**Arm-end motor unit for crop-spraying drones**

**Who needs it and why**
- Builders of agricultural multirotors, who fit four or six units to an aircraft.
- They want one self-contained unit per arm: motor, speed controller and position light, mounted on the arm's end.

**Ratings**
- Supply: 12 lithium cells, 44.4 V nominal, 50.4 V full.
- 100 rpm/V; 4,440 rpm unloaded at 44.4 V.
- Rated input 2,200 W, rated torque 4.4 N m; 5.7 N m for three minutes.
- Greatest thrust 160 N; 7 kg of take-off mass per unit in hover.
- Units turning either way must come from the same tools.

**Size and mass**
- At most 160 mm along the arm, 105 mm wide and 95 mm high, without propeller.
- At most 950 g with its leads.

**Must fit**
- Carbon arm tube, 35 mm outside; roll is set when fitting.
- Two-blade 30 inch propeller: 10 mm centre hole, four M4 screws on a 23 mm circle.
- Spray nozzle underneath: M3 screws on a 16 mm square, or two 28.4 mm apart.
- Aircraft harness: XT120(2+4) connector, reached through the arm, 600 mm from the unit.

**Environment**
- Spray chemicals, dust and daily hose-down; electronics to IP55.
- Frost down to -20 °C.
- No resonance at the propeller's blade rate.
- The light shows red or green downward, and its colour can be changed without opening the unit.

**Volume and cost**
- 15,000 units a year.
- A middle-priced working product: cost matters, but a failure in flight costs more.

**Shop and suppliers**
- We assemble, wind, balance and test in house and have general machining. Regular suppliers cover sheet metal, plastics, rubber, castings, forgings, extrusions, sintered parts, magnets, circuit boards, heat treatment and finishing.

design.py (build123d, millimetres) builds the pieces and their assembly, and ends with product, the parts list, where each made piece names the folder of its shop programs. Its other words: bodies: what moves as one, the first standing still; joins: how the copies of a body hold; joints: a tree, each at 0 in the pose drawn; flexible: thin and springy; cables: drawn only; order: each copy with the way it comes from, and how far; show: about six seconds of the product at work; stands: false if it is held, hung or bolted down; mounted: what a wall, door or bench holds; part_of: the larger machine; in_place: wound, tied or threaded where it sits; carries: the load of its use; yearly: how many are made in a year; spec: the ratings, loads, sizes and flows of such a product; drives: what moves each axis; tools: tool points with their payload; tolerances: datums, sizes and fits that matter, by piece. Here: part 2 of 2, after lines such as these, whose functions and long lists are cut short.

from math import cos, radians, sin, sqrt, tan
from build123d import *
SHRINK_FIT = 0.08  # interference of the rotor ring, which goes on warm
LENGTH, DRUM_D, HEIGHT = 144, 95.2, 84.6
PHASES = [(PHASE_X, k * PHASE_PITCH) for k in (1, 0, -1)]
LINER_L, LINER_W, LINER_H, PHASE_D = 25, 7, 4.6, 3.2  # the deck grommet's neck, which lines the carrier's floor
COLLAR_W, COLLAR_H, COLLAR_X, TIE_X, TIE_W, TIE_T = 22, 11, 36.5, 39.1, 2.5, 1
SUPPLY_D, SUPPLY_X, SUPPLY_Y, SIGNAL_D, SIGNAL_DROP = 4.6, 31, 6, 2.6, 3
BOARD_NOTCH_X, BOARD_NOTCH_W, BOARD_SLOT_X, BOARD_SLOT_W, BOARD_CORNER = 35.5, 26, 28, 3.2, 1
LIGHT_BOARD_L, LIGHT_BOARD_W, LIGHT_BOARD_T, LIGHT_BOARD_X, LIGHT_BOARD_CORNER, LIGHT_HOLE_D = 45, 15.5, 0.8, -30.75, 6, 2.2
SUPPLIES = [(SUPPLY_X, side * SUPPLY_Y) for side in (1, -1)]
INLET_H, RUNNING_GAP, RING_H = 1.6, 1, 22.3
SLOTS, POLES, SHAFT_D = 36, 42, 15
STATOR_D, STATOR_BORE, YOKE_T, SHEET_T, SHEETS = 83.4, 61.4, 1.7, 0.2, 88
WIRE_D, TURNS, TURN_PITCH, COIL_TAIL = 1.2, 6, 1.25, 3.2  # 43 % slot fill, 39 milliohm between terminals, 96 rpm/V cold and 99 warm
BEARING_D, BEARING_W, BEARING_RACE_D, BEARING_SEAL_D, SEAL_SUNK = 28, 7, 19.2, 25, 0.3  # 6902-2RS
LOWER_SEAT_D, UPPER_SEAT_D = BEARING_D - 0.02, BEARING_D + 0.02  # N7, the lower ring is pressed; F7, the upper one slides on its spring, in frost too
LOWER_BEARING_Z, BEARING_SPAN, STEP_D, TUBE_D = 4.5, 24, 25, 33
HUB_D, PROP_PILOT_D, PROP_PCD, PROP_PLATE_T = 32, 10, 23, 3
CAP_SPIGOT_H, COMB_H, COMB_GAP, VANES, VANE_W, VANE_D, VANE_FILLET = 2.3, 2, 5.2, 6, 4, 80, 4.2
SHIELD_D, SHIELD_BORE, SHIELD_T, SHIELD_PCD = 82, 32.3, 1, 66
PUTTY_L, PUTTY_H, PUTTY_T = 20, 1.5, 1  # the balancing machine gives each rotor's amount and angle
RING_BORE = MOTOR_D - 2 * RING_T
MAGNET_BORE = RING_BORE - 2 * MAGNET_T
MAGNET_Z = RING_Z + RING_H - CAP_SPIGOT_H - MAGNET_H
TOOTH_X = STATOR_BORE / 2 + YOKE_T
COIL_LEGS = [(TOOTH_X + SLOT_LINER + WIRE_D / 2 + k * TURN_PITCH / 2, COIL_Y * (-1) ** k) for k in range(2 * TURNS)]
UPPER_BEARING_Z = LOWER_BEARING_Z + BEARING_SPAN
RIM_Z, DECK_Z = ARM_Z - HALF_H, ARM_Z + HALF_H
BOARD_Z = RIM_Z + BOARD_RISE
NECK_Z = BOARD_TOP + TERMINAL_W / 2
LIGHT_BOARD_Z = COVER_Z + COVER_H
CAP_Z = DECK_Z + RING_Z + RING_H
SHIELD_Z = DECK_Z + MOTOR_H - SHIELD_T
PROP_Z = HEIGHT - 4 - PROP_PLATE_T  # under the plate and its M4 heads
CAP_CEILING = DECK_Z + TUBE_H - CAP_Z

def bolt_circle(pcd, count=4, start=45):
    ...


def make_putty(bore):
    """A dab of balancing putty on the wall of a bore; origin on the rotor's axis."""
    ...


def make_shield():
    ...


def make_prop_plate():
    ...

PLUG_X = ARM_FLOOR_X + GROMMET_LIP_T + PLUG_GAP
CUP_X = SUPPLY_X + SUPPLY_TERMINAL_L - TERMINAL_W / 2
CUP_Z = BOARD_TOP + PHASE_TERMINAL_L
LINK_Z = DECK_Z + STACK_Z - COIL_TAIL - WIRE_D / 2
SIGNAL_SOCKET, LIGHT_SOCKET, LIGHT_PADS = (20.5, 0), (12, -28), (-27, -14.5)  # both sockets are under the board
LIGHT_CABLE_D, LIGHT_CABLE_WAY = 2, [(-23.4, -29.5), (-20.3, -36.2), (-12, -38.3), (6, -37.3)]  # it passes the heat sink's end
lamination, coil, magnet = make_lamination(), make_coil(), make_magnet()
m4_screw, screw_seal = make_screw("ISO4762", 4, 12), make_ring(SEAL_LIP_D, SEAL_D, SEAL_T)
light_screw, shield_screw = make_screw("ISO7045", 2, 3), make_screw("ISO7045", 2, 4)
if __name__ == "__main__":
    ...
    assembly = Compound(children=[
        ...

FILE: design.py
        *[Pos(0, 0, DECK_Z + MAGNET_Z) * Rot(0, 0, k * 360 / POLES) * magnet for k in range(0, POLES, 2)],  # Magnet
        *[Pos(0, 0, DECK_Z + MAGNET_Z) * Rot(0, 0, k * 360 / POLES) * magnet for k in range(1, POLES, 2)],  # South magnet
        Pos(0, 0, DECK_Z + MAGNET_Z - PUTTY_H) * make_putty(RING_BORE),  # Ring putty-1
        Pos(0, 0, CAP_Z + CAP_CEILING - PUTTY_H) * make_putty(MAGNET_BORE),  # Cap putty-1
        Pos(0, 0, SHIELD_Z) * make_shield(),  # Shield-1
        *[Pos(x, y, SHIELD_Z + SHIELD_T) * shield_screw for x, y in bolt_circle(SHIELD_PCD, VANES, 0)],  # Shield screw
        Pos(0, 0, PROP_Z) * make_prop_plate(),  # Propeller plate-1
        *[Pos(x, y, PROP_Z + PROP_PLATE_T) * m4_screw for x, y in bolt_circle(PROP_PCD)],  # Propeller screw
    ])


def copies(name, count):
    return [f"{name}-{k + 1}" for k in range(count)]


def put(names, way=None, travel=0):
    names = [names] if isinstance(names, str) else names
    return {"put": names, "from": way, "travel": travel} if way else {"put": names}


def lead(d, finish, *points):
    return {"d": d, "finish": finish, "through": [["housing", list(at), list(way)] for at, way in points]}


def light_cable():
    z = LIGHT_BOARD_Z + LIGHT_BOARD_T + LIGHT_CABLE_D / 2
    way = [Vector(*LIGHT_PADS, z), *[Vector(x, y, z - LIGHT_BOARD_T / 2) for x, y in LIGHT_CABLE_WAY], Vector(LIGHT_SOCKET[0], LIGHT_SOCKET[1] - 3, BOARD_Z - 1.5)]
    headings = [way[1] - way[0], *[b - a for a, b in zip(way, way[2:])], (0, 1, 0)]
    return lead(LIGHT_CABLE_D, "grey rubber", *zip(way, headings))


def winding_links():
    """The wire from coil to coil: twelve coils in series a phase, the phases in delta between the three phase terminals. A small letter is a coil that is passed backwards."""
    pattern, first_tooth = "AabBCcaABbcC", {"C": 17, "A": 18, "B": 20}
    pairs = [Vector(x, y, LINK_Z) for x, y in PHASES]
    links = []
    for n, (phase, start) in enumerate(first_tooth.items()):
        chain = [pairs[n]]
        for tooth in range(start, start + SLOTS):
            if pattern[tooth % 12].upper() == phase:
                ends = [Vector(*leg, LINK_Z).rotate(Axis.Z, tooth * 360 / SLOTS) for leg in (COIL_LEGS[0], COIL_LEGS[-1])]
                chain += ends if pattern[tooth % 12].isupper() else ends[::-1]
        chain.append(pairs[(n + 1) % 3])
        for a, b in zip(chain[::2], chain[1::2]):
            if (b - a).length < 12:
                links.append(lead(WIRE_D, "copper", (a, b - a), (b, b - a)))
            else:
                middle = Vector(a.X + b.X, a.Y + b.Y).normalized() * (TOOTH_X + 2 + 1.3 * n) + Vector(0, 0, LINK_Z - WIRE_D)
                links.append(lead(WIRE_D, "copper", (a, middle - a), (middle, b - a), (b, b - middle)))
    return links


ABOVE, BELOW, ARMWARD = [0, 0, 1], [0, 0, -1], [1, 0, 0]
ANODISED, PAINTED = "#34363a anodised", "#34363a paint"
MAGNETS = copies("Magnet", POLES // 2) + copies("South magnet", POLES // 2)
product = {
    "name": "Agricultural drone propulsion unit",
    "yearly": 15000,  # four or six to an aircraft; both windings and both directions share the tools
    "part_of": "agricultural multirotor",
    "stands": False,
    "mounted": ["Housing-1"],
    "pieces": {
        "Housing": {"folder": "housing", "material": "aluminium A380", "finish": PAINTED},
        "Cover": {"folder": "cover", "material": "aluminium A380", "finish": PAINTED},
        "Lens": {"folder": "lens", "material": "PC", "finish": "#e01010 plastic"},
        "Thermal pad": {"folder": "thermal_pad", "material": "silicone", "finish": "#7fa6c8 rubber"},  # soft gap filler, 5 W/m K, 0.1 MPa at 25 %
        "Deck grommet": {"folder": "deck_grommet", "material": "silicone", "finish": "black rubber"},
        "Neck grommet": {"folder": "neck_grommet", "material": "silicone", "finish": "black rubber"},
        "Controller board": {"folder": "controller_board", "material": "FR4"},
        "Light board": {"folder": "light_board", "material": "FR4"},
        "Phase terminal": {"folder": "phase_terminal", "material": "brass C360", "finish": "tin"},
        "Supply terminal": {"folder": "supply_terminal", "material": "brass C360", "finish": "tin"},
        "Stator carrier": {"folder": "stator_carrier", "material": "aluminium 6061-T6", "finish": ANODISED},
        "Lamination": {"folder": "lamination", "material": "electrical steel NO20"},
        "Coil": {"folder": "coil", "material": "copper", "finish": "copper", "flexible": True},  # enamelled wire, wound on the tooth and stiff once its varnish has set
        "Shaft": {"folder": "shaft", "material": "stainless steel 420"},
        "Spacer": {"folder": "spacer", "material": "aluminium 6061-T6"},
        "Retainer": {"folder": "retainer", "material": "stainless steel 303"},
        "Rotor cap": {"folder": "rotor_cap", "material": "aluminium 6061-T6", "finish": ANODISED},
        "Rotor ring": {"folder": "rotor_ring", "material": "structural steel S355", "finish": PAINTED},
        "Shield": {"folder": "shield", "material": "aluminium 5052-H32", "finish": ANODISED},
        "Propeller plate": {"folder": "propeller_plate", "material": "aluminium 6061-T6", "finish": ANODISED},
        "Magnet": {"bought": "arc magnet N50SH 5 x 2 x 18, north pole inward, epoxy coated", "material": "neodymium", "finish": "black paint", "grams": 1.32},
        "South magnet": {"bought": "arc magnet N50SH 5 x 2 x 18, south pole inward, epoxy coated", "material": "neodymium", "finish": "black paint", "grams": 1.32},
        "Stack coat": {"bought": "epoxy resin for slot insulation, class H", "material": "resin", "finish": "#2f7d4f plastic", "grams": 4},
        "Ring putty": {"bought": "epoxy resin putty for balancing, class H", "material": "resin", "finish": "#3f7fd0 plastic", "grams": 0.06},
        "Cap putty": {"bought": "epoxy resin putty for balancing, class H", "material": "resin", "finish": "#3f7fd0 plastic", "grams": 0.06},
        "Bearing outer ring": {"bought": "BEARING 6902", "grams": 11},  # 2RS, clearance C3
        "Bearing inner ring": {"bought": "BEARING 6902", "grams": 6},
        "Wave spring": {"bought": "wave spring for 28 mm bearings, 27.6 x 22.6 x 0.4, free height 1.8, 75 N at 0.9", "material": "stainless spring steel 301", "flexible": True, "grams": 0.6},
        "Bearing O-ring": {"bought": "ORING 28x1", "material": "rubber FKM"},
        "Gasket": {"bought": "O-ring 91 x 1.5, silicone, 50 Shore A", "material": "silicone", "finish": "black rubber", "grams": 0.6},
        "Breather": {"bought": "adhesive ePTFE vent 8 x 0.3, oleophobic, IP67", "material": "PET", "finish": "black plastic", "grams": 0.02},
        "Dowel": {"bought": "ISO2338 3x6"},
        "Cover screw": {"bought": "ISO4762 M2x10", "finish": "blackened steel"},
        "Clamp screw": {"bought": "ISO7380 M3x16", "finish": "blackened steel"},  # 0.6 N m, on a tube ground to 35 h8
        "Board screw": {"bought": "ISO7380 M2.5x6"},
        "Light screw": {"bought": "ISO7045 M2x3"},
        "Shield screw": {"bought": "ISO7045 M2x4"},
        "Motor screw": {"bought": "ISO4762 M4x12"},
        "Screw seal": {"bought": "bonded seal M4, 4.5 x 7 x 1, self-centring, FKM lip", "material": "stainless steel 316", "grams": 0.15},
        "Propeller screw": {"bought": "ISO4762 M4x12"},  # holds the plate alone; a propeller brings screws of 12 plus its hub's thickness: M4x20 for 8, M4x25 for 13
        "Retainer screw": {"bought": "ISO10642 M6x16"},
        "Cable tie": {"bought": "cable tie 2.5 x 100", "material": "PA6", "finish": "white plastic", "grams": 0.2},
        "Plug": {"bought": "XT120(2+4) plug, 60 A continuous, four signal pins, potted cups", "material": "PA6", "finish": "black plastic", "grams": 10},
    },
    "bodies": {
        "housing": [],
        "rotor": ["Shaft-1", "Spacer-1", "Retainer-1", "Retainer screw-1", "Rotor cap-1", "Rotor ring-1", "Ring putty-1", "Cap putty-1", "Shield-1", "Propeller plate-1",
                  *copies("Bearing inner ring", 2), *MAGNETS, *copies("Shield screw", VANES), *copies("Propeller screw", 4)],
    },
    "joints": [{"name": "rotor", "type": "hinge", "on": "housing", "moves": "rotor", "at": [0, 0, DECK_Z + UPPER_BEARING_Z], "axis": [0, 0, 1]}],
    # direct drive: 0.097 N m/A; rated at 46 A (2200 W), peak at 60 A for three minutes; 4440 rpm unloaded at 44.4 V, which the controller doesn't exceed on full cells
    "drives": [{"joint": "rotor", "by": [f"Lamination-{SHEETS // 2}", "Magnet-1"], "rated": 4.4, "peak": 5.7, "speed": 26640, "brake": False}],
    "tools": [{"on": "Rotor cap-1", "at": [0, 0, PROP_Z], "payload_kg": 7}],
    "carries": [{"on": ["Rotor cap-1"], "newtons": 160, "way": ABOVE}],
    "joins": [
        *[[f"Lamination-{k}", f"Lamination-{k + 1}", "glue"] for k in range(1, SHEETS)],
        *[[f"Lamination-{k}", "Stator carrier-1", "glue"] for k in (1, SHEETS // 2, SHEETS)],  # the bond runs over every sheet
        ["Stack coat-1", f"Lamination-{SHEETS}", "glue"],
        *[[name, "Stack coat-1", "glue"] for name in copies("Coil", SLOTS)],  # the wound stator is dipped in varnish and baked
        ["Bearing outer ring-1", "Stator carrier-1", "press"],  # with retaining compound for 175 C, which holds it on the step when the seat is warm
        *[[name, "Rotor ring-1", "glue"] for name in MAGNETS],
        ["Rotor ring-1", "Rotor cap-1", "press"],  # shrunk on with the same compound, before the magnets go in; their ends drive the cap's comb
        ["Shaft-1", "Rotor cap-1", "press"],
        ["Ring putty-1", "Rotor ring-1", "glue"],
        ["Cap putty-1", "Rotor cap-1", "glue"],
        # medium thread locker; clamp and propeller screws get theirs when arm and propeller are fitted
        *[[name, piece, "glue"] for screw, count, piece in (("Retainer screw", 1, "Shaft-1"), ("Shield screw", VANES, "Rotor cap-1"), ("Motor screw", 4, "Stator carrier-1"),
          ("Board screw", 4, "Housing-1"), ("Cover screw", 4, "Housing-1"), ("Light screw", 2, "Cover-1")) for name in copies(screw, count)],
        ["Dowel-1", "Stator carrier-1", "glue"],
        ["Deck grommet-1", "Stator carrier-1", "press"],
        ["Deck grommet-1", "Housing-1", "press"],
        ["Neck grommet-1", "Housing-1", "press"],
        *[[name, "Deck grommet-1", "press"] for name in copies("Phase terminal", 3)],
        *[[name, "Neck grommet-1", "press"] for name in copies("Supply terminal", 2)],
        # the pins are soldered in the preheated board's plated holes, lead-free, and the joints potted in neutral-cure silicone
        *[[name, "Controller board-1", "solder"] for name in copies("Phase terminal", 3) + copies("Supply terminal", 2)],
        ["Breather-1", "Housing-1", "glue"],
        ["Cable tie-1", "Neck grommet-1", "clamp"],
        ["Lens-1", "Cover-1", "glue"],
    ],
    # the ring's fit stays tight in frost; the lower bearing's seat is 28 N7, the upper one's 28 F7 on both sides of its groove
    "tolerances": {
        "Rotor cap": {"features": [{"at": [(RING_BORE + SHRINK_FIT) / 2, 0, -CAP_SPIGOT_H / 2], "size": "js7"}]},
        "Rotor ring": {"features": [{"at": [RING_BORE / 2, 0, RING_H - CAP_SPIGOT_H / 2], "size": "JS7"}]},
        "Stator carrier": {"features": [{"at": [LOWER_SEAT_D / 2, 0, LOWER_BEARING_Z + BEARING_W / 2], "size": [-0.008, 0.013]},
                                        *[{"at": [UPPER_SEAT_D / 2, 0, UPPER_BEARING_Z + z], "size": [0, 0.021]} for z in (1, BEARING_W - 1)]]},
    },
    # Rails, all from the aircraft's 12 cells through the plug:
    #   VBAT 44.4 V (50.4 full), 60 A peak: two 12 AWG leads, the supply terminals on J1 and J2, then three half bridges of 100 V, 300 A transistors;
    #     nine hybrid polymer capacitors of 4 A each take the ripple, 11 A in hover and 29 A at most
    #   +12V, 0.2 A: step-down converter U1, for the gate drivers and the light board
    #   +5V, 0.04 A: regulator U2, ahead of U3
    #   +3V3 and +3.3VA, 0.04 A: regulator U3, for the microcontroller and the shunt amplifiers
    # Motor: half bridges, the phase terminals on J3 to J5, winding. It has no encoder and no brake: shunts and phase voltages give the rotor's angle.
    # Lamps and Hall switch: J7, five-core cable. Throttle and telemetry: J6, shielded cable, the plug's signal pins; a lost signal stops the drive.
    # The shunts limit the current and, summed over time, the winding's heat; the thermistor guards the bridges, D4 clips spikes; cells and their protection are the aircraft's.
    # The leads are 600 mm long and pass through the arm, so that the plug is mated in the open; they are drawn cut short, with the plug at the floor of the clamp
    "cables": [
        # two ends of the winding run in one sleeve to each phase terminal
        *[lead(PHASE_D, "black rubber", ((x, y, LINK_Z), BELOW), ((x, y, CUP_Z), BELOW)) for x, y in PHASES],
        *[lead(SUPPLY_D, colour, *[((x, y, NECK_Z), ARMWARD) for x in (CUP_X, PLUG_X)]) for (_, y), colour in zip(SUPPLIES, ("red rubber", "black rubber"))],
        lead(SIGNAL_D, "black rubber", ((SIGNAL_SOCKET[0] + 2.4, 0, BOARD_Z - 2.1), ARMWARD), ((BOARD_SLOT_X - 2, 0, BOARD_Z - 2.1), ARMWARD),
             *[((x, 0, NECK_Z - SIGNAL_DROP), ARMWARD) for x in (COLLAR_X, PLUG_X)]),
        light_cable(),
        *winding_links(),
    ],
    "order": [
        {"group": "stator", "steps": [
            put("Lamination-1"),
            *[put(name, ABOVE, 10) for name in copies("Lamination", SHEETS)[1:]],
            {"put": ["Stack coat-1"], "in_place": "poured"},
            {"put": copies("Coil", SLOTS), "in_place": "wound"}]},
        {"group": "bell", "steps": [
            put("Rotor cap-1"),
            put("Rotor ring-1", BELOW, 15),
            put(copies("Magnet", POLES // 2), BELOW, 30),
            put(copies("South magnet", POLES // 2), BELOW, 30),
            put("Shaft-1", ABOVE, 55),
            put("Shield-1", ABOVE, 20),
            put(copies("Shield screw", VANES), ABOVE, 15),
            # the bell is spun on its journal and balanced in two planes, to grade G 2.5 at 4400 rpm (0.8 g mm a plane)
            {"put": ["Ring putty-1", "Cap putty-1"], "in_place": "poured"}]},
        {"group": "motor", "steps": [
            put("Stator carrier-1"),
            put(["Bearing outer ring-1", "Bearing inner ring-1"], BELOW, 20),
            put("@stator", ABOVE, 35),
            put("Deck grommet-1", BELOW, 15),
            put(copies("Phase terminal", 3), BELOW, 15),  # soldered to the winding's ends in the open, then pushed home
            put("Spacer-1", ABOVE, 35),
            put("Wave spring-1", ABOVE, 15),
            put("Bearing O-ring-1", ABOVE, 15),
            put(["Bearing outer ring-2", "Bearing inner ring-2"], ABOVE, 15),
            put("@bell", ABOVE, 45),
            put("Retainer-1", BELOW, 15),
            put("Retainer screw-1", BELOW, 25),
            put("Dowel-1", BELOW, 15)]},
        {"group": "harness", "steps": [
            put("Neck grommet-1"),
            put(copies("Supply terminal", 2), [-1, 0, 0], 15)]},  # soldered to the leads in the open, then drawn home
        {"group": "lid", "steps": [
            put("Cover-1"),
            put("Lens-1", ABOVE, 15),
            put("Light board-1", ABOVE, 15),
            put(copies("Light screw", 2), ABOVE, 15),
            put("Thermal pad-1", ABOVE, 15),
            put("Gasket-1", ABOVE, 15)]},
        put("Housing-1"),
        put("Breather-1", ABOVE, 15),
        put("@harness", ARMWARD, 75),
        put("Plug-1", ARMWARD, 45),
        {"put": ["Cable tie-1"], "in_place": "tied"},
        put("@motor", ABOVE, 30),
        put(copies("Screw seal", 4), BELOW, 30),
        put(copies("Motor screw", 4), BELOW, 40),
        put("Controller board-1", BELOW, 25),
        put(copies("Board screw", 4), BELOW, 25),  # then the five pins are soldered and the two sockets plugged, from below
        put("@lid", BELOW, 25),
        put(copies("Cover screw", 4), BELOW, 20),
        put(copies("Clamp screw", 4), ABOVE, 25),
        put("Propeller plate-1", ABOVE, 15),
        put(copies("Propeller screw", 4), ABOVE, 20),
    ],
    "show": [
        {"light": True, "seconds": 0.5},
        {"move": {"rotor": 360}, "seconds": 2},
        {"move": {"rotor": 2160}, "seconds": 3.5, "steady": True},
    ],
    "spec": {
        "size": [LENGTH, DRUM_D, HEIGHT],
        "grams": 950,
        "volts": 44.4,
        "watts": 2200,
        "mates": [["Rotor cap-1", f"PCD {PROP_PCD}"]],
        "loads": [{"on": "Rotor cap-1", "newtons": 160, "way": ABOVE, "at": [0, 0, PROP_Z]}, {"joint": "rotor", "newton_metres": 5.7}],
    },
}
